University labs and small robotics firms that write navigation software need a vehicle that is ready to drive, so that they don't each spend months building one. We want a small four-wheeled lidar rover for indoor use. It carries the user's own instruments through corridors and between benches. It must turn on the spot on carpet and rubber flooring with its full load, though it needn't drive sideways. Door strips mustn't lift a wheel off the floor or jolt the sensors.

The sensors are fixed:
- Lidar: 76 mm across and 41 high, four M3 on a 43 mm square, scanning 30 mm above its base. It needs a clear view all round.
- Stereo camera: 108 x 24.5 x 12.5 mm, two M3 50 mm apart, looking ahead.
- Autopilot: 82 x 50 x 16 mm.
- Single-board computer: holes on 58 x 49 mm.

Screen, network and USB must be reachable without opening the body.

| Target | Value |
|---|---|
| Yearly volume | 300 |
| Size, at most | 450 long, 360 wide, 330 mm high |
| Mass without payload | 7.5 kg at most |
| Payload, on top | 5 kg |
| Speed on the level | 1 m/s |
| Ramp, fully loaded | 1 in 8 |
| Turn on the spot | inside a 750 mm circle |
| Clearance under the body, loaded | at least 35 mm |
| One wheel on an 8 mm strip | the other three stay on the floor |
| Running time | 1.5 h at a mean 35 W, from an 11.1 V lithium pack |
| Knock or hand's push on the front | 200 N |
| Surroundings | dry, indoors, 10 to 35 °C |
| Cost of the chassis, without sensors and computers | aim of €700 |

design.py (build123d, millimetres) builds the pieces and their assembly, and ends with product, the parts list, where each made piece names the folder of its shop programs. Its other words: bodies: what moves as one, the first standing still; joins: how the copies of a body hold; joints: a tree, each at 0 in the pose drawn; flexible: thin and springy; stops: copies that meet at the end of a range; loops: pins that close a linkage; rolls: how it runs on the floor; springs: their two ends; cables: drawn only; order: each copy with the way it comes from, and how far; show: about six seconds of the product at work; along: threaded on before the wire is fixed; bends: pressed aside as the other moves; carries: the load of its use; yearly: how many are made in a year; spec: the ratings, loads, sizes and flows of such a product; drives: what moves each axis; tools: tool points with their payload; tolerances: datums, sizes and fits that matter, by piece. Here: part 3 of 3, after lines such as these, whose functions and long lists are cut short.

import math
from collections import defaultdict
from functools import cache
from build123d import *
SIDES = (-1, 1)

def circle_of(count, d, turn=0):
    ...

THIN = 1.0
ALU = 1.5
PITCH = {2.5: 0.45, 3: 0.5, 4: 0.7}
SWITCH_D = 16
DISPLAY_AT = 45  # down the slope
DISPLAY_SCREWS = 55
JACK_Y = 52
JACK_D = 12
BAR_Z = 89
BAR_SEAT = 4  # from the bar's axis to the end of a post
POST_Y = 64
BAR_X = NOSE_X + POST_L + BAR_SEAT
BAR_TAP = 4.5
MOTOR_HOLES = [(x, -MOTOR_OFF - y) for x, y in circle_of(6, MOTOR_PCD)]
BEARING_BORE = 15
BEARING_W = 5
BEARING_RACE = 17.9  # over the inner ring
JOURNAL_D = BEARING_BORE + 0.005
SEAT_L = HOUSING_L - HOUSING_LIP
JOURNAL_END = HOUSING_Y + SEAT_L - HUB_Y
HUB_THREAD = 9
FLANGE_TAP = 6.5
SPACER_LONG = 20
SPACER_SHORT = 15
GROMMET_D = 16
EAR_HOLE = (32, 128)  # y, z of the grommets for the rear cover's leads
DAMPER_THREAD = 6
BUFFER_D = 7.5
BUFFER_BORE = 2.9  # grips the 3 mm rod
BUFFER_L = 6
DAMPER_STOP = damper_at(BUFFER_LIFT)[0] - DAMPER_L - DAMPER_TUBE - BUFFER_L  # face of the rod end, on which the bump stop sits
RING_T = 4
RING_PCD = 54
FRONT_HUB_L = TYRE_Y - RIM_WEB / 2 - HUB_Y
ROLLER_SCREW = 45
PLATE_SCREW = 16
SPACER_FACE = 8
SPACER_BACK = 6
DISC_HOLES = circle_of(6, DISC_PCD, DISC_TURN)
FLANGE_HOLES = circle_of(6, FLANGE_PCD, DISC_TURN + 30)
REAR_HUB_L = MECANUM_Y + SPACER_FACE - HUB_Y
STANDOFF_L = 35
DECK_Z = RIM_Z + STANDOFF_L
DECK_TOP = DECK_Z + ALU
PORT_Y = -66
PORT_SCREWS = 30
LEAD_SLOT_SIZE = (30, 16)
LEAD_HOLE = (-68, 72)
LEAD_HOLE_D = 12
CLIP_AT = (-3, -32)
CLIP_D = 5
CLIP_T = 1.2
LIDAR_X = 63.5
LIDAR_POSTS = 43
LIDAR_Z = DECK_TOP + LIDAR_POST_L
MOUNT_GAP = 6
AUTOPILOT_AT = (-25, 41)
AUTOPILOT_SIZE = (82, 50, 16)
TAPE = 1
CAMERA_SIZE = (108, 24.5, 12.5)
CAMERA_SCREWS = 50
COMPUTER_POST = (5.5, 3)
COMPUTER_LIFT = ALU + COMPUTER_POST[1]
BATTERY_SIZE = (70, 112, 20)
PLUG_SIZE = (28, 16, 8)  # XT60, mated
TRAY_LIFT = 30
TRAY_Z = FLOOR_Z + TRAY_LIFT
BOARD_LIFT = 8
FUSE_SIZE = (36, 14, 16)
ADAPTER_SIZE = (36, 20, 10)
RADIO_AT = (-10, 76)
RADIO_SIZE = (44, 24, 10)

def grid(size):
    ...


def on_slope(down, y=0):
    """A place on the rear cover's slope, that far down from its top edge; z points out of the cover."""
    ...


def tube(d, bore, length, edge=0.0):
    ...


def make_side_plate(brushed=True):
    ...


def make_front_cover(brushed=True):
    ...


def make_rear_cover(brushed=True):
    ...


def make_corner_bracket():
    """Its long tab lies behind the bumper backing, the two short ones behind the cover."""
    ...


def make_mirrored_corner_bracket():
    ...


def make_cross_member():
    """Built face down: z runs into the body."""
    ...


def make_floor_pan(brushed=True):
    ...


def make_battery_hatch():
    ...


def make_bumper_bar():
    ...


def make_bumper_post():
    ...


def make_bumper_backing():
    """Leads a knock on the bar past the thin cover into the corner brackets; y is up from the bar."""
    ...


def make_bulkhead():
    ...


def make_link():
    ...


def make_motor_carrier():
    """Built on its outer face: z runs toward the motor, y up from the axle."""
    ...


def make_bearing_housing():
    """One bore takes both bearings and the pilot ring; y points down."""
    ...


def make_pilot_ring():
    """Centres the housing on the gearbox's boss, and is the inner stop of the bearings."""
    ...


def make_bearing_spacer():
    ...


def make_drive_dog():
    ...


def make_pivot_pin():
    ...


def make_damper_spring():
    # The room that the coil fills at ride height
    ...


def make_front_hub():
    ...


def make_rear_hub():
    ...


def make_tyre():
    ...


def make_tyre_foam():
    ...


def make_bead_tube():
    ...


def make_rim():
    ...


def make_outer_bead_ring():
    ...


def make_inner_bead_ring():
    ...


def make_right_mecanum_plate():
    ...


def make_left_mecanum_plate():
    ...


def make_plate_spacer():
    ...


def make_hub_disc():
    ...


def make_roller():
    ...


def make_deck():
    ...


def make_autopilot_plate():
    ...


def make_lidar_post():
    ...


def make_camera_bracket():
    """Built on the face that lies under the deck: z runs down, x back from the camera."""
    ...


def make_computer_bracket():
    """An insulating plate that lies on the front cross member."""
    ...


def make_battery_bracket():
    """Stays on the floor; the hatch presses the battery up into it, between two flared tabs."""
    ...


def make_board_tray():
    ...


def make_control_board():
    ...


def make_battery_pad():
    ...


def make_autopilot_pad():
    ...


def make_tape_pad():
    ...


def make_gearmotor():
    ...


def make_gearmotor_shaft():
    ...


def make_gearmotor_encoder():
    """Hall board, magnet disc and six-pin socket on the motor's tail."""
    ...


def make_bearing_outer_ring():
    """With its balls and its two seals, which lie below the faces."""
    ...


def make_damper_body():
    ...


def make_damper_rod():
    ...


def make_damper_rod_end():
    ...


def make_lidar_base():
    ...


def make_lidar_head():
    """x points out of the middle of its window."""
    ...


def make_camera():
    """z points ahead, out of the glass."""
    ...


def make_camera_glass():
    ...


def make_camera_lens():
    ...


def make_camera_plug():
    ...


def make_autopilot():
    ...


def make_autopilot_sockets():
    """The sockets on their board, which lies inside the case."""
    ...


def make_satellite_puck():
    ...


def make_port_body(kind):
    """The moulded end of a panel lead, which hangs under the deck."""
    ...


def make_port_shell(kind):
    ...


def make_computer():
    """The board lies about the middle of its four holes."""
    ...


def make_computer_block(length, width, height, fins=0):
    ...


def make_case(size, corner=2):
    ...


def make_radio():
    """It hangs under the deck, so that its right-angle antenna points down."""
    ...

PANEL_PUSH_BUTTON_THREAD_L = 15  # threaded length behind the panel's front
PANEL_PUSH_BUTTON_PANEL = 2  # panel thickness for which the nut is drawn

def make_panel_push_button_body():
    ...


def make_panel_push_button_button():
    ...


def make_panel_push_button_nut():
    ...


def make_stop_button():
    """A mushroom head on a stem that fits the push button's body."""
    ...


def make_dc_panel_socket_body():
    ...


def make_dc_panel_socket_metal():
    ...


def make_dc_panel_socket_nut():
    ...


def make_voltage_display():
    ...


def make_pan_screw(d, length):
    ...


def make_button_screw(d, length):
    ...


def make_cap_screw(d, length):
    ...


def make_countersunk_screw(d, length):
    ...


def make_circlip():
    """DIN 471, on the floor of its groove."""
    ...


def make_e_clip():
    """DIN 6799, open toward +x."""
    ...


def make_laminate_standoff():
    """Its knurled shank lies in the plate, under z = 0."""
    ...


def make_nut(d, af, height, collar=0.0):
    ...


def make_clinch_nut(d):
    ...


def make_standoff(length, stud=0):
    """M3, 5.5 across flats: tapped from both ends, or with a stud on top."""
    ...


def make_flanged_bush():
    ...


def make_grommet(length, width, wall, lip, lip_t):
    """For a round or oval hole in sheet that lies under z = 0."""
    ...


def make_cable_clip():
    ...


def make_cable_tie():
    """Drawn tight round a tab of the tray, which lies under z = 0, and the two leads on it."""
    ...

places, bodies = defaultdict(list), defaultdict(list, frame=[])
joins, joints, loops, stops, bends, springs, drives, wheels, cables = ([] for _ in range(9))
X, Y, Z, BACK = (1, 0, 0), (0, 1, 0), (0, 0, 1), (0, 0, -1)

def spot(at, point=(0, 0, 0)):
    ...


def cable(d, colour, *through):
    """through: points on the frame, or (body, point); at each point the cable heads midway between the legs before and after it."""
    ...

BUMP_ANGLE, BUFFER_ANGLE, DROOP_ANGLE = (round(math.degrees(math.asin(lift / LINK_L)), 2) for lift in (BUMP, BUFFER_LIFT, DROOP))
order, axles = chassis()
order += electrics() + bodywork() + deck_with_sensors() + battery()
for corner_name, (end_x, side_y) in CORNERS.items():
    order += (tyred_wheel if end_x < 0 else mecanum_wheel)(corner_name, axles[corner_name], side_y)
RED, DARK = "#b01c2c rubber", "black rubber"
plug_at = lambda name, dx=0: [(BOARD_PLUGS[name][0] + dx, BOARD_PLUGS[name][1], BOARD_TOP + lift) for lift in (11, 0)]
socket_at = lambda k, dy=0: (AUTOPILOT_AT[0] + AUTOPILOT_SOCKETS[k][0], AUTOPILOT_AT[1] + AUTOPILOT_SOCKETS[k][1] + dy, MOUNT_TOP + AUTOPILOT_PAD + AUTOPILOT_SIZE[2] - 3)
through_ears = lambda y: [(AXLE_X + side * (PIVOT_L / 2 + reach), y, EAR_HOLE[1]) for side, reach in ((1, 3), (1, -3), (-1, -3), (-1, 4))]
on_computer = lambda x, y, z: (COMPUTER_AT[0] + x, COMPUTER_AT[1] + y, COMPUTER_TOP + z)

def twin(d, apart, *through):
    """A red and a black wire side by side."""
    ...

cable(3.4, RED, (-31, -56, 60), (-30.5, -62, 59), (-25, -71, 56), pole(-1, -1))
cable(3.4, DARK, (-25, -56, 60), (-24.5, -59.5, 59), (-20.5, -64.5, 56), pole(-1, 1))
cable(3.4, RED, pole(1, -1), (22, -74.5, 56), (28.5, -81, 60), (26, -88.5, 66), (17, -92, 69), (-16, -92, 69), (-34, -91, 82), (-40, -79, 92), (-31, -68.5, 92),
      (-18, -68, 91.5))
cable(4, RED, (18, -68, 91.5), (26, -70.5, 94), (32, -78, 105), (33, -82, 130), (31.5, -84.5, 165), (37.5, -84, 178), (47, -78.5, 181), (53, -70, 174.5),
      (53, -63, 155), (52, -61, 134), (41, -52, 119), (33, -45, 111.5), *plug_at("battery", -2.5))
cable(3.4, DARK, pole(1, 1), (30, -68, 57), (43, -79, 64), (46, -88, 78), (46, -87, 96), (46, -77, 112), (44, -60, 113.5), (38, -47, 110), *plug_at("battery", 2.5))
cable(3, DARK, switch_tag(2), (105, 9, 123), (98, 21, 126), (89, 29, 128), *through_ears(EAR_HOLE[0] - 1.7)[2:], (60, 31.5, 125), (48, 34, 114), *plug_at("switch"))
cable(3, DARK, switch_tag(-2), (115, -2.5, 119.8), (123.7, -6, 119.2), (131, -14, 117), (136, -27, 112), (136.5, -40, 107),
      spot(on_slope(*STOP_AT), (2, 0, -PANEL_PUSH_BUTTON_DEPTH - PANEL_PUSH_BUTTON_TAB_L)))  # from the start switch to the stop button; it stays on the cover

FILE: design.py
cable(3, DARK, spot(on_slope(DISPLAY_AT, JACK_Y), (0, 0, -18.5)), (139, 46, 121), (138.5, 39.5, 124.5), (133.5, 35, 127.5), *through_ears(EAR_HOLE[0] + 1.7),
      (55, 30, 130), (33, 20, 124), (23, 15, 112), *plug_at("charger"))
cable(2, DARK, spot(on_slope(DISPLAY_AT), (0, 0, -THIN - 6)), (141, -5, 123.5), (139, -19, 124), (134, -29, 127), *through_ears(-EAR_HOLE[0]),
      (50, -33, 128), (20, -37, 124), (5, -42, 113), *plug_at("display"))

# Computer: supply, the board's serial lead, camera, lidar adapter and the four panel leads
cable(3.4, DARK, on_computer(-20, -28.5, 1.6), (-64, -33, 169), (-58, -46, 168), (-50, -55, 159), (-43, -56, 136), (-29, -47, 114), *plug_at("computer"))
cable(2, DARK, on_computer(10, 24.5, 8.5), (-35.3, 33, 182), (-36, 39, 186), (-38, 46, 181), (-41, 46, 160), (-44, 37, 120), *plug_at("serial"))
cable(3.4, DARK, (-84.2, 56, 184.2), (-82, 68, 183), (-70, 80, 178), (-52, 79, 176), (-20, 58, 178), (16, 44, 180), (32, 27, 180), (28, 10, 178.5),
      on_computer(54, -1, 11.6))
cable(3.4, DARK, (28, 68, 88.5), (40, 66, 92), (46, 56, 112), (49, 22, 142), (48, -4, 168), (32, -12, 178.5), on_computer(54, -19, 11.6))
cable(3.6, DARK, (-30, PORT_Y, 172), (-30, -65, 159), (-32, -56, 148), (-36, -43, 152), (-38, -33, 165.5), on_computer(7, -28.5, 1.6))
cable(4, DARK, (-9, PORT_Y, 172), (-9, -65, 157), (0, -52, 143), (20, -25, 141), (35, 4, 151), (35, 20, 166), (23, 24.5, 174.5), on_computer(54, 17.5, 7.6))
cable(3.6, DARK, (16, PORT_Y, 172), (16, -65, 159), (20, -53, 148), (28, -33, 152), (30, -18, 164), (21, -12, 170.5), on_computer(54, -19, 3.6))
cable(3.6, DARK, (37, PORT_Y, 172), (37, -65, 159), (39, -52, 148), (42, -25, 152), (38, -3, 164), (24, 6, 170.5), on_computer(54, -1, 3.6))

# Lidar and its adapter's supply, and the puck, whose wires run in a sleeve
cable(2.4, DARK, (0, 66, TRAY_Z + ALU + TAPE + ADAPTER_SIZE[2]), (0, 66, 101), (-3, 61, 111), (-10, 49, 111), *plug_at("lidar"))
cable(CLIP_D, DARK, (LIDAR_X - 43, -3, LIDAR_Z + 4.5), (11, -9, 257), (10, -24, 255), (24, -37, 244), (36, -38, 223), (35.5, -34, 209), (27, -32, 200.5),
      (18, -32, 194.5), *[(CLIP_AT[0] + dx, CLIP_AT[1], DECK_Z - CLIP_T - CLIP_D / 2 - sag) for dx, sag in ((12, 0.6), (5, 0), (-5, 0), (-9, 0.4))], (-23, -32, 184), (-26, -30, 165), (-25, -14, 140),
      (-24, 25, 126), (-30, 55, 120), (-37, 66, 106), (-33, 68, 95), (-23, 68, 89.5), (-8, 68, 88.5))
SLEEVE = [(3, -9, 213), (28, -10, 215), (51, -9, 223), (68.5, -6, 230.5), (77, 5, 227.5), (70.5, 16.5, 219), (50, 12, 212), (34, 12, 218), (20, 28, 227), (-6, 46, 230)]
cable(4, DARK, *SLEEVE)
for colour, socket, dy in (("#f2d21a rubber", 3, -1.5), ("#1f9a62 rubber", 3, 1.5), (RED, 5, -1), (DARK, 5, 1)):
    end = socket_at(socket, dy)
    cable(1.3, colour, *SLEEVE, (-19, 46 + dy, 232), (end[0] + 4, 35 + dy, 234), (end[0], end[1] + 1, 228), end)

# Autopilot: supply and the pack's voltage, computer, the radio's supply and signals, and commands
through_deck = lambda dx, dy: [(LEAD_HOLE[0] + dx, LEAD_HOLE[1] + dy, z) for z in (DECK_TOP + 4, DECK_Z - 3)]
radio_at = lambda dy: (RADIO_AT[0] - RADIO_SIZE[0] / 2, RADIO_AT[1] + dy, 190)
twin(1.4, (0, 1.5, 0), socket_at(0, 2), (-60, 56.5, 226.5), (-66, 62, 226.5), (-71, 71, 215), *through_deck(-1.4, 1.4),
     (-64, 71, 181), (-52, 62, 165), (-34, 48, 127), *plug_at("autopilot"))
cable(1.2, "white rubber", socket_at(0, 4), (-59.5, 58.7, 226.5), (-65, 64.2, 226.5), (-69.5, 73, 215), *through_deck(0.1, 3), (-62.5, 73, 181), (-51, 64, 165), (-33, 50, 127),
      *plug_at("autopilot", 2))
cable(2, DARK, socket_at(0, -2), (-60, 52, 227), (-65, 54, 229.5), (-71, 58, 227), (-73, 66, 216), *through_deck(-1.4, -1.8), (-65.5, 62, 185),
      (-61, 44, 187), (-59.3, 34, 184), on_computer(-14, 24.5, 8.5))
twin(1.2, (0, 1.3, 0), socket_at(1, -1.5), (-60, 39, 226), (-66, 45, 226), (-68, 58, 217), *through_deck(1.6, -1.3), (-60, 71, 188.5), (-45, 73, 189.5), radio_at(-2))
cable(1.6, DARK, socket_at(1, 1.5), (-58.5, 42, 225.5), (-61, 47, 228), (-62.5, 57, 229), (-64, 68, 225), (-65.5, 73, 213), *through_deck(1.6, 1.6), (-60, 74, 188.5), (-45, 77, 189.5), radio_at(2))
cable(2.4, RED, (AUTOPILOT_AT[0] + AUTOPILOT_SIZE[0] / 2 + 9, 24, 216), (31, 20.5, 215), (34, 10, 211), (33, -7, 204), (28, -18, 202), (21, -25.5, 198), (15, -25.5, 188), (13, -23, 160),
      (6, 10, 128), (2, 37, 114), *plug_at("commands"))


def copies(piece, shape):
    return [at * shape for at in places[piece]]


def thread(male, d, pitch, at, along, length):
    return {"male": male, "d": d, "pitch": pitch, "from": list(at), "to": list(Vector(at) + Vector(along) * length)}


def tapped(d, at, along, length):
    return thread(False, d, PITCH[d], at, along, length)


def made(folder, material, finish, threads=None):
    return {"folder": folder, "material": material, "finish": finish, **({"threads": threads} if threads else {})}


def unit(name, material, finish, grams, threads=None):
    return {"bought": name, "material": material, "finish": finish, "grams": grams, **({"threads": threads} if threads else {})}


SHEET_STEEL, SHEET_ALU, BAR_ALU = "steel DC01", "aluminium 5052-H32", "aluminium 6061-T6"
BLACK, YELLOW, BLACK_ANODISED, BLACK_PLASTIC = "#1e1e21 paint", "#ffd900 paint", "#1b1b1e anodised", "black plastic"
MOTOR = "gear motor 37 mm, 12 V, 67:1 spur gearbox, 157 rpm, 0.5 N m at 1.4 A, stall 2.4 N m at 5.6 A, with two-channel Hall encoder and suppression capacitor"
DAMPER = "oil damper for model cars, 56 mm between eyes, 12 mm stroke"
BEARING = "ball bearing 6802-2RS C3, 15 x 24 x 5, sealed"
MECANUM = "mecanum wheel 152 x 44, sixteen rollers, 15 kg, sold as a left and right pair"
SWITCH = "panel push button 16 mm, latching, flush, 3 A"
STOP = "emergency stop button 16 mm, red 29 mm head, latching, turn to release, one normally closed contact, 3 A"
JACK = "DC barrel socket, panel 5.5 x 2.5, M12, 24 V 5 A"
COMPUTER = "single-board computer, Raspberry Pi 4, 5 V 3 A"
LIDAR = "360 degree lidar scanner, RPLIDAR A2, 5 V 2 W, with brushless motor and encoder"
CAMERA = "stereo tracking camera, T265, 5 V 1.5 W, with USB lead"
AUTOPILOT = "autopilot, Pixhawk, 5 V 0.3 A"
PORT_THREADS = [tapped(3, (0, side * PORT_SCREWS / 2, 0), BACK, 6) for side in SIDES]

if __name__ == "__main__":
    assembly = Compound(children=[
        *copies("Floor pan", make_floor_pan()),  # Floor pan
        *copies("Battery hatch", make_battery_hatch()),  # Battery hatch
        *copies("Side plate", make_side_plate()),  # Side plate
        *copies("Cross member", make_cross_member()),  # Cross member
        *copies("Corner bracket", make_corner_bracket()),  # Corner bracket
        *copies("Mirrored corner bracket", make_mirrored_corner_bracket()),  # Mirrored corner bracket
        *copies("Front cover", make_front_cover()),  # Front cover
        *copies("Rear cover", make_rear_cover()),  # Rear cover
        *copies("Bumper bar", make_bumper_bar()),  # Bumper bar
        *copies("Bumper post", make_bumper_post()),  # Bumper post
        *copies("Bumper backing", make_bumper_backing()),  # Bumper backing
        *copies("Bulkhead", make_bulkhead()),  # Bulkhead
        *copies("Link", make_link()),  # Link
        *copies("Motor carrier", make_motor_carrier()),  # Motor carrier
        *copies("Bearing housing", make_bearing_housing()),  # Bearing housing
        *copies("Pilot ring", make_pilot_ring()),  # Pilot ring
        *copies("Bearing spacer", make_bearing_spacer()),  # Bearing spacer
        *copies("Drive dog", make_drive_dog()),  # Drive dog
        *copies("Pivot pin", make_pivot_pin()),  # Pivot pin
        *copies("Damper spring", make_damper_spring()),  # Damper spring
        *copies("Front hub", make_front_hub()),  # Front hub
        *copies("Rear hub", make_rear_hub()),  # Rear hub
        *copies("Bead tube", make_bead_tube()),  # Bead tube
        *copies("Rim", make_rim()),  # Rim
        *copies("Outer bead ring", make_outer_bead_ring()),  # Outer bead ring
        *copies("Inner bead ring", make_inner_bead_ring()),  # Inner bead ring
        *copies("Left mecanum plate", make_left_mecanum_plate()),  # Left mecanum plate
        *copies("Right mecanum plate", make_right_mecanum_plate()),  # Right mecanum plate
        *copies("Plate spacer", make_plate_spacer()),  # Plate spacer
        *copies("Hub disc", make_hub_disc()),  # Hub disc
        *copies("Roller", make_roller()),  # Roller
        *copies("Deck", make_deck()),  # Deck
        *copies("Autopilot plate", make_autopilot_plate()),  # Autopilot plate
        *copies("Lidar post", make_lidar_post()),  # Lidar post
        *copies("Camera bracket", make_camera_bracket()),  # Camera bracket
        *copies("Computer bracket", make_computer_bracket()),  # Computer bracket
        *copies("Battery bracket", make_battery_bracket()),  # Battery bracket
        *copies("Board tray", make_board_tray()),  # Board tray
        *copies("Control board", make_control_board()),  # Control board
        *copies("Battery pad", make_battery_pad()),  # Battery pad

        *copies("Autopilot pad", make_autopilot_pad()),  # Autopilot pad
        *copies("Tape pad", make_tape_pad()),  # Tape pad
        *copies("Gearmotor", make_gearmotor()),  # Gearmotor
        *copies("Gearmotor shaft", make_gearmotor_shaft()),  # Gearmotor shaft
        *copies("Gearmotor encoder", make_gearmotor_encoder()),  # Gearmotor encoder
        *copies("Bearing outer ring", make_bearing_outer_ring()),  # Bearing outer ring
        *copies("Bearing inner ring", tube(BEARING_RACE, BEARING_BORE, BEARING_W)),  # Bearing inner ring
        *copies("Hub circlip", make_circlip()),  # Hub circlip
        *copies("Pivot clip", make_e_clip()),  # Pivot clip
        *copies("Damper body", make_damper_body()),  # Damper body
        *copies("Damper rod", make_damper_rod()),  # Damper rod
        *copies("Damper rod end", make_damper_rod_end()),  # Damper rod end
        *copies("Bump stop", tube(BUFFER_D, BUFFER_BORE, BUFFER_L)),  # Bump stop
        *copies("Flanged bush", make_flanged_bush()),  # Flanged bush
        *copies("Long damper spacer", tube(10, 5.3, SPACER_LONG)),  # Long damper spacer
        *copies("Short damper spacer", tube(10, 5.3, SPACER_SHORT)),  # Short damper spacer
        *copies("Tyre", make_tyre()),  # Tyre
        *copies("Tyre foam", make_tyre_foam()),  # Tyre foam
        *copies("Grommet", make_grommet(GROMMET_D, GROMMET_D, 2, 2.5, 2)),  # Grommet
        *copies("Small grommet", make_grommet(LEAD_HOLE_D, LEAD_HOLE_D, 2, 2, 2)),  # Small grommet
        *copies("Slot grommet", make_grommet(*LEAD_SLOT_SIZE, 1, 1.5, 1)),  # Slot grommet
        *copies("Cable clip", make_cable_clip()),  # Cable clip
        *copies("Cable tie", make_cable_tie()),  # Cable tie
        *copies("Battery plug", make_case(PLUG_SIZE)),  # Battery plug
        *copies("Battery", make_case(BATTERY_SIZE, 6)),  # Battery
        *copies("Fuse holder", make_case(FUSE_SIZE)),  # Fuse holder
        *copies("Start switch", make_panel_push_button_body()),  # Start switch
        *copies("Start button", make_panel_push_button_button()),  # Start button
        *copies("Switch nut", make_panel_push_button_nut()),  # Switch nut
        *copies("Stop switch", make_panel_push_button_body()),  # Stop switch
        *copies("Stop button", make_stop_button()),  # Stop button
        *copies("Stop nut", make_panel_push_button_nut()),  # Stop nut
        *copies("Charging socket", make_dc_panel_socket_body()),  # Charging socket
        *copies("Socket contacts", make_dc_panel_socket_metal()),  # Socket contacts
        *copies("Socket nut", make_dc_panel_socket_nut()),  # Socket nut
        *copies("Voltage display", make_voltage_display()),  # Voltage display
        *copies("Computer", make_computer()),  # Computer
        *copies("Computer heat sink", make_computer_block(15, 15, 7, 6)),  # Computer heat sink
        *copies("Computer header", make_computer_block(50, 5, 8.5)),  # Computer header
        *copies("Computer socket", make_computer_block(20, 14.5, 15)),  # Computer socket
        *copies("Computer plug", make_computer_block(8, 7, 3.2)),  # Computer plug
        *copies("Computer ribbon socket", make_computer_block(2.5, 22, 5.5)),  # Computer ribbon socket
        *copies("Lidar base", make_lidar_base()),  # Lidar base
        *copies("Lidar head", make_lidar_head()),  # Lidar head
        *copies("Lidar adapter", make_case(ADAPTER_SIZE)),  # Lidar adapter
        *copies("Camera", make_camera()),  # Camera
        *copies("Camera glass", make_camera_glass()),  # Camera glass
        *copies("Camera lens", make_camera_lens()),  # Camera lens
        *copies("Camera plug", make_camera_plug()),  # Camera plug
        *copies("Autopilot", make_autopilot()),  # Autopilot
        *copies("Autopilot sockets", make_autopilot_sockets()),  # Autopilot sockets
        *copies("Satellite puck", make_satellite_puck()),  # Satellite puck
        *copies("Radio", make_radio()),  # Radio
        *copies("HDMI socket", make_port_body("HDMI")),  # HDMI socket
        *copies("HDMI socket shell", make_port_shell("HDMI")),  # HDMI socket shell
        *copies("Network socket", make_port_body("Network")),  # Network socket
        *copies("Network socket shell", make_port_shell("Network")),  # Network socket shell
        *copies("USB socket", make_port_body("USB")),  # USB socket
        *copies("USB socket shell", make_port_shell("USB")),  # USB socket shell
        *copies("Deck standoff", make_standoff(STANDOFF_L)),  # Deck standoff
        *copies("Tray standoff", make_standoff(TRAY_LIFT)),  # Tray standoff
        *copies("Plate standoff", make_standoff(MOUNT_GAP, 4.3)),  # Plate standoff
        *copies("Board standoff", tube(4.2, 3, BOARD_LIFT)),  # Board standoff
        *copies("Computer standoff", make_laminate_standoff()),  # Computer standoff
        *copies("Clinch nut M4", make_clinch_nut(4)),  # Clinch nut M4
        *copies("Clinch nut M3", make_clinch_nut(3)),  # Clinch nut M3
        *copies("Body screw, thread lock", make_pan_screw(4, 6)),  # Body screw, thread lock
        *copies("Long body screw, thread lock", make_pan_screw(4, 8)),  # Long body screw, thread lock
        *copies("Short screw, thread lock", make_pan_screw(3, 6)),  # Short screw, thread lock
        *copies("Small screw, thread lock", make_pan_screw(2.5, 5)),  # Small screw, thread lock
        *copies("Display screw, nylon patch", make_pan_screw(2.5, 6)),  # Display screw, nylon patch
        *copies("Black screw, thread lock", make_button_screw(3, 6)),  # Black screw, thread lock
        *copies("Motor screw, thread lock", make_button_screw(3, 6)),  # Motor screw, thread lock
        *copies("Roller screw", make_cap_screw(3, ROLLER_SCREW)),  # Roller screw
        *copies("Plate screw", make_button_screw(3, PLATE_SCREW)),  # Plate screw
        *copies("Lidar screw, nylon patch", make_cap_screw(3, 60)),  # Lidar screw, nylon patch
        *copies("Bumper screw, thread lock", make_cap_screw(3, 30)),  # Bumper screw, thread lock
        *copies("Bead screw, thread lock", make_cap_screw(2.5, 40)),  # Bead screw, thread lock
        *copies("Wheel screw, thread lock", make_cap_screw(4, 10)),  # Wheel screw, thread lock
        *copies("Wheel washer", tube(9, 4.3, 0.8)),  # Wheel washer
        *copies("Hub screw, thread lock", make_countersunk_screw(3, 8)),  # Hub screw, thread lock
        *copies("Lock nut", make_nut(3, 5.5, 2.4, 1.6)),  # Lock nut
        *copies("Black nut, thread lock", make_nut(3, 5.5, 2.4)),  # Black nut, thread lock
    ])

product = {
    "name": "Four-wheel lidar rover with mecanum wheels",
    "yearly": 300,
    "pieces": {
        "Floor pan": made("floor_pan", SHEET_ALU, BLACK),
        "Battery hatch": made("battery_hatch", SHEET_ALU, BLACK),
        "Side plate": made("side_plate", SHEET_STEEL, BLACK),
        "Cross member": made("cross_member", SHEET_STEEL, BLACK),
        "Corner bracket": made("corner_bracket", SHEET_STEEL, "zinc steel"),
        "Mirrored corner bracket": made("mirrored_corner_bracket", SHEET_STEEL, "zinc steel"),
        "Front cover": made("front_cover", SHEET_STEEL, YELLOW),
        "Rear cover": made("rear_cover", SHEET_STEEL, YELLOW),
        "Bumper bar": made("bumper_bar", BAR_ALU, BLACK_ANODISED, [tapped(3, (side * POST_Y, 0, BAR_SEAT), BACK, BAR_TAP) for side in SIDES]),
        "Bumper post": made("bumper_post", BAR_ALU, BLACK_ANODISED),
        "Bumper backing": made("bumper_backing", BAR_ALU, "aluminium"),
        "Bulkhead": made("bulkhead", SHEET_ALU, BLACK_ANODISED),
        "Link": made("link", SHEET_ALU, BLACK_ANODISED),
        "Motor carrier": made("motor_carrier", SHEET_ALU, BLACK_ANODISED),
        "Bearing housing": made("bearing_housing", BAR_ALU, BLACK_ANODISED),
        "Pilot ring": made("pilot_ring", BAR_ALU, "aluminium"),
        "Bearing spacer": made("bearing_spacer", BAR_ALU, "aluminium"),
        "Drive dog": made("drive_dog", "free-cutting steel 11SMnPb30", "blackened steel"),
        "Pivot pin": made("pivot_pin", "alloy steel 42CrMo4", "blackened steel"),
        "Damper spring": made("damper_spring", "stainless steel 304", "stainless steel"),
        "Front hub": made("front_hub", BAR_ALU, "aluminium", [tapped(4, (0, 0, FRONT_HUB_L), BACK, HUB_THREAD)]),
        "Rear hub": made("rear_hub", BAR_ALU, "aluminium", [tapped(3, (x, y, REAR_HUB_L), BACK, FLANGE_TAP) for x, y in FLANGE_HOLES]),
        "Bead tube": made("bead_tube", BAR_ALU, "aluminium"),
        "Rim": made("rim", "PA6-GF30", BLACK_PLASTIC),
        "Outer bead ring": made("outer_bead_ring", BAR_ALU, "aluminium"),
        "Inner bead ring": made("inner_bead_ring", BAR_ALU, "aluminium", [tapped(2.5, (x, y, 0), Z, RING_T) for x, y in circle_of(6, RING_PCD)]),
        "Hub disc": made("hub_disc", BAR_ALU, "aluminium"),
        "Deck": made("deck", BAR_ALU, BLACK),
        "Autopilot plate": made("autopilot_plate", SHEET_ALU, BLACK),
        "Lidar post": made("lidar_post", BAR_ALU, BLACK_ANODISED),
        "Camera bracket": made("camera_bracket", SHEET_ALU, BLACK),
        "Computer bracket": made("computer_bracket", "phenolic laminate", "#1c7a45 plastic"),
        "Battery bracket": made("battery_bracket", SHEET_ALU, "aluminium"),
        "Board tray": made("board_tray", SHEET_ALU, BLACK_ANODISED),
        "Control board": made("control_board", "FR4", "black"),
        "Battery pad": made("battery_pad", "foam", "black foam"),
        "Autopilot pad": made("autopilot_pad", "foam", "black foam"),
        "Tape pad": made("tape_pad", "foam", "black foam"),
        "Gearmotor": unit(MOTOR, "steel", "zinc steel", 230, [tapped(3, (x, y, 0), BACK, 3) for x, y in MOTOR_HOLES]),
        "Gearmotor shaft": unit(MOTOR, "steel", "steel", 7),
        "Gearmotor encoder": unit(MOTOR, "FR4", "green plastic", 8),
        "Bearing outer ring": unit(BEARING, "bearing steel 100Cr6", "steel", 4.6),
        "Bearing inner ring": unit(BEARING, "bearing steel 100Cr6", "steel", 2.6),
        "Hub circlip": {**unit("shaft circlip DIN 471 15 x 1, groove 14.3 x 1.1", "spring steel", "blackened steel", 0.72), "flexible": True},
        "Pivot clip": {"bought": "DIN6799 3.2", "finish": "blackened steel"},
        "Damper body": unit(DAMPER, "aluminium", "#b3201c anodised", 7),
        "Damper rod": unit(DAMPER, "steel", "steel", 2, [thread(True, 3, PITCH[3], (0, 0, DAMPER_STOP), BACK, DAMPER_THREAD)]),
        "Damper rod end": unit("rod end M3 with spring seat, for model-car dampers", "aluminium", BLACK_ANODISED, 2.5, [tapped(3, (0, 0, DAMPER_STOP), BACK, DAMPER_THREAD + 1)]),
        "Bump stop": unit("bump stop 3 x 7.5 x 6 for model-car dampers, polyurethane rubber 70 Shore A", "rubber", "black rubber", 0.27),
        "Flanged bush": unit("flanged plain bush 5 x 7 x 5, flange 11, plastic", "filled pa6 with solid lubricant", "grey plastic", 0.22),
        "Long damper spacer": unit("round spacer M5 x 20, bore 5.3, outside 10, nylon", "PA6", "white plastic", 1.3),
        "Short damper spacer": unit("round spacer M5 x 15, bore 5.3, outside 10, nylon", "PA6", "white plastic", 1),
        "Tyre": unit("model crawler tyre 152 x 48, for a 60 mm beadlock rim", "rubber NR", "#2b2c30 rubber", 150),
        "Tyre foam": unit("foam insert 140 x 43, for the crawler tyre", "foam", "grey foam", 22),
        "Left mecanum plate": unit(MECANUM, "aluminium", "#2a2d33 paint", 57),
        "Right mecanum plate": unit(MECANUM, "aluminium", "#2a2d33 paint", 57),
        "Plate spacer": unit(MECANUM, "aluminium", BLACK_ANODISED, 111, [tapped(4, (x, y, SPACER_FACE), BACK, SPACER_FACE + SPACER_BACK) for x, y in DISC_HOLES]),
        "Roller": unit(MECANUM, "rubber CR", "#1c1f28 rubber", 11),
        "Roller screw": unit(MECANUM, "steel", "zinc steel", 2.9, [thread(True, 3, PITCH[3], (0, 0, -ROLLER_SCREW), Z, 18)]),
        "Plate screw": unit(MECANUM, "steel", "zinc steel", 1.1, [thread(True, 3, PITCH[3], (0, 0, 0), BACK, PLATE_SCREW)]),
        "Lock nut": unit(MECANUM, "steel", "zinc steel", 0.5, [tapped(3, (0, 0, 0), Z, 4)]),
        "Grommet": unit("rubber grommet for a 16 mm hole, 16 x 12, 1.5 mm panel", "rubber", "black rubber", 1.38),
        "Small grommet": unit("rubber grommet for a 12 mm hole, 12 x 8, 1.5 mm panel", "rubber", "black rubber", 0.8),
        "Slot grommet": unit("oval rubber grommet for a 30 x 16 slot, 1.5 mm panel", "rubber", "black rubber", 0.6),
        "Cable clip": unit("nylon P-clip 5 mm, 10 wide, M4, black", "PA6", BLACK_PLASTIC, 0.6),
        "Cable tie": {**unit("cable tie 2.5 x 100, nylon, 80 N", "PA66", BLACK_PLASTIC, 0.3), "flexible": True},
        "Battery plug": unit("XT60 plug and socket, 30 A", "PA6", "yellow plastic", 7),
        "Battery": unit("lithium-ion battery pack 3S2P, 11.1 V 5.2 Ah, 15 A, with protection board and thermistor", "PVC", "blue plastic", 310),
        "Fuse holder": unit("in-line blade fuse holder with 15 A fuse", "PA6", BLACK_PLASTIC, 9),
        "Start switch": unit(SWITCH, "stainless steel 304", "stainless steel", 13.7, [thread(True, SWITCH_D, 1, (0, 0, 0), BACK, PANEL_PUSH_BUTTON_THREAD_L)]),
        "Start button": unit(SWITCH, "stainless steel 304", "stainless steel", 2.3),
        "Switch nut": unit(SWITCH, "nickel brass", "nickel", 2.4, [thread(False, SWITCH_D, 1, (0, 0, -PANEL_PUSH_BUTTON_PANEL), BACK, 3)]),
        "Stop switch": unit(STOP, "PA6", BLACK_PLASTIC, 8, [thread(True, SWITCH_D, 1, (0, 0, 0), BACK, PANEL_PUSH_BUTTON_THREAD_L)]),
        "Stop button": unit(STOP, "PA6", "#d01018 plastic", 6),
        "Stop nut": unit(STOP, "nickel brass", "nickel", 2, [thread(False, SWITCH_D, 1, (0, 0, -PANEL_PUSH_BUTTON_PANEL), BACK, 3)]),
        "Charging socket": unit(JACK, "pa6, glass-filled", BLACK_PLASTIC, 2.01, [thread(True, JACK_D, 1, (0, 0, -14), Z, 14)]),
        "Socket contacts": unit(JACK, "brass, nickel-plated", "nickel", 0.55),
        "Socket nut": unit(JACK, "brass, nickel-plated", "nickel", 2.07, [thread(False, JACK_D, 1, (0, 0, -6.3), Z, 4.3)]),
        "Voltage display": unit("battery gauge display, 3S, 12 V 5 mA", "ABS", "#bfeee8 plastic", 10, [tapped(2.5, (0, side * DISPLAY_SCREWS / 2, 0), BACK, 6) for side in SIDES]),
        "Computer": unit(COMPUTER, "FR4", "#1c7a45 plastic", 24),
        "Computer heat sink": unit(COMPUTER, "aluminium", "aluminium", 3),
        "Computer header": unit(COMPUTER, "PA6", BLACK_PLASTIC, 4),
        "Computer socket": unit(COMPUTER, "steel", "nickel", 5),
        "Computer plug": unit(COMPUTER, "steel", "nickel", 0.7),
        "Computer ribbon socket": unit(COMPUTER, "PA6", BLACK_PLASTIC, 0.4),
        "Lidar base": unit(LIDAR, "ABS", BLACK_PLASTIC, 115, [tapped(3, (x, y, 0), Z, 4) for x, y in grid((LIDAR_POSTS, LIDAR_POSTS))]),
        "Lidar head": unit(LIDAR, "ABS", "#23262c plastic", 75),
        "Lidar adapter": unit("USB serial adapter for the scanner, with its own 5 V inlet", "ABS", BLACK_PLASTIC, 9),
        "Camera": unit(CAMERA, "aluminium", "aluminium", 42, [tapped(3, (side * CAMERA_SCREWS / 2, 0, -CAMERA_SIZE[2]), Z, 5.5) for side in SIDES]),
        "Camera glass": unit(CAMERA, "glass", "#4a4526 plastic", 6),
        "Camera lens": unit(CAMERA, "glass", "#8a7420 plastic", 1),
        "Camera plug": unit(CAMERA, "PVC", "dark grey plastic", 5),
        "Autopilot": unit(AUTOPILOT, "ABS", BLACK_PLASTIC, 32),
        "Autopilot sockets": unit(AUTOPILOT, "PA6", "#e8e2c8 plastic", 6),
        "Satellite puck": unit("satellite receiver with compass, SE100, 5 V 55 mA", "ABS", "#2e3036 plastic", 35),
        "Radio": unit("telemetry radio 2.4 GHz with right-angle stub antenna, 5 V 100 mA", "ABS", BLACK_PLASTIC, 18),
        "HDMI socket": unit("panel-mount HDMI socket with lead", "PVC", BLACK_PLASTIC, 12, PORT_THREADS),
        "HDMI socket shell": unit("panel-mount HDMI socket with lead", "steel", "nickel", 1.5),
        "Network socket": unit("panel-mount RJ45 socket with lead", "PVC", BLACK_PLASTIC, 12, PORT_THREADS),
        "Network socket shell": unit("panel-mount RJ45 socket with lead", "steel", "nickel", 2.5),
        "USB socket": unit("panel-mount USB-A socket with lead", "PVC", BLACK_PLASTIC, 12, PORT_THREADS),
        "USB socket shell": unit("panel-mount USB-A socket with lead", "steel", "nickel", 2.5),
        "Deck standoff": unit("hexagon standoff M3 x 35, female-female, 5.5 across flats, brass", "brass", "brass", 7, [tapped(3, (0, 0, 0), Z, 8), tapped(3, (0, 0, STANDOFF_L), BACK, 8)]),
        "Tray standoff": unit("hexagon standoff M3 x 30, female-female, 5.5 across flats, brass", "brass", "brass", 5.93, [tapped(3, (0, 0, 0), Z, 8), tapped(3, (0, 0, TRAY_LIFT), BACK, 8)]),
        "Plate standoff": unit("male-female hexagon standoff M3 x 6 + 4, 5.5 across flats, black brass", "brass", BLACK, 1.3, [tapped(3, (0, 0, 0), Z, 5), thread(True, 3, 0.5, (0, 0, MOUNT_GAP), Z, 4.3)]),
        "Board standoff": {"bought": "STANDOFF M3x8", "finish": "zinc steel"},
        "Computer standoff": unit("broaching standoff M2.5 x 3 for laminate, knurled shank 4.2", "steel", "zinc steel", 0.55, [tapped(2.5, (0, 0, COMPUTER_POST[1]), BACK, COMPUTER_LIFT)]),
        "Clinch nut M4": {"bought": "CLINCH M4", "finish": "zinc steel"},
        "Clinch nut M3": {"bought": "CLINCH M3", "finish": "zinc steel"},
        "Body screw, thread lock": {"bought": "ISO7045 M4x6", "finish": "stainless steel"},
        "Long body screw, thread lock": {"bought": "ISO7045 M4x8", "finish": "stainless steel"},
        "Short screw, thread lock": {"bought": "ISO7045 M3x6", "finish": "stainless steel"},
        "Small screw, thread lock": {"bought": "ISO7045 M2.5x5", "finish": "stainless steel"},
        "Display screw, nylon patch": {"bought": "ISO7045 M2.5x6", "finish": "stainless steel"},
        "Black screw, thread lock": {"bought": "ISO7380 M3x6", "finish": "blackened steel"},
        "Motor screw, thread lock": {"bought": "ISO7380 M3x6", "finish": "zinc steel"},
        "Lidar screw, nylon patch": {"bought": "ISO4762 M3x60", "finish": "blackened steel"},
        "Bumper screw, thread lock": {"bought": "ISO4762 M3x30", "finish": "zinc steel"},
        "Bead screw, thread lock": {"bought": "ISO4762 M2.5x40", "finish": "blackened steel"},
        "Wheel screw, thread lock": {"bought": "ISO4762 M4x10", "finish": "blackened steel"},
        "Wheel washer": {"bought": "ISO7089 M4", "finish": "blackened steel"},
        "Hub screw, thread lock": {"bought": "ISO10642 M3x8", "finish": "stainless steel"},
        "Black nut, thread lock": {"bought": "ISO4032 M3", "finish": "blackened steel"},
    },
    "bodies": bodies,
    "joins": joins,
    "joints": joints,
    "loops": loops,
    "stops": stops,
    "bends": bends,
    "springs": springs,
    "drives": drives,
    "rolls": {"along": [-1, 0, 0], "wheels": wheels},
    "cables": cables,
    "order": order,
    "tools": [{"on": "Deck-1", "at": [0, 0, DECK_TOP], "payload_kg": 5}],  # the load lies on the deck round the sensors, not at one point
    "carries": [{"on": ["Deck-1"], "newtons": 49}],
    "tolerances": {
        "Bearing housing": {"datums": [[0, -20, 0]], "features": [{"at": [0, 0, SEAT_L - BEARING_W / 2], "size": "H7"}]},
        **{piece: {"features": [{"at": [JOURNAL_D / 2, 0, JOURNAL_END - BEARING_W / 2], "size": "js6"}]} for piece in ("Front hub", "Rear hub")},
    },
    "show": [
        {"move": {"lidar": 720}, "seconds": 1, "steady": True},
        {"move": {"roll": 300, "lidar": 2160}, "seconds": 2},
        {"move": {"front left lower link": BUMP_ANGLE, "rear right lower link": BUMP_ANGLE, "lidar": 2700}, "seconds": 0.7},
        {"move": {"front left lower link": 0, "rear right lower link": 0, "front right lower link": BUMP_ANGLE, "rear left lower link": BUMP_ANGLE, "lidar": 3240}, "seconds": 0.7},
        {"move": {"front right lower link": 0, "rear left lower link": 0, "roll": 0, "lidar": 4680}, "seconds": 2},
    ],
    # 6.8 kg of pieces, and an estimated 0.1 kg of leads; watts and hours are estimates too.
    "spec": {
        "size": [405, None, None], "grams": 6900, "volts": 11.1, "watts": 35, "run_hours": 1.5,
        "loads": [{"on": "Bumper bar-1", "newtons": 200, "way": [1, 0, 0], "at": [-BAR_X, 0, BAR_Z]}],  # a knock, or a hand's full push
    },
}
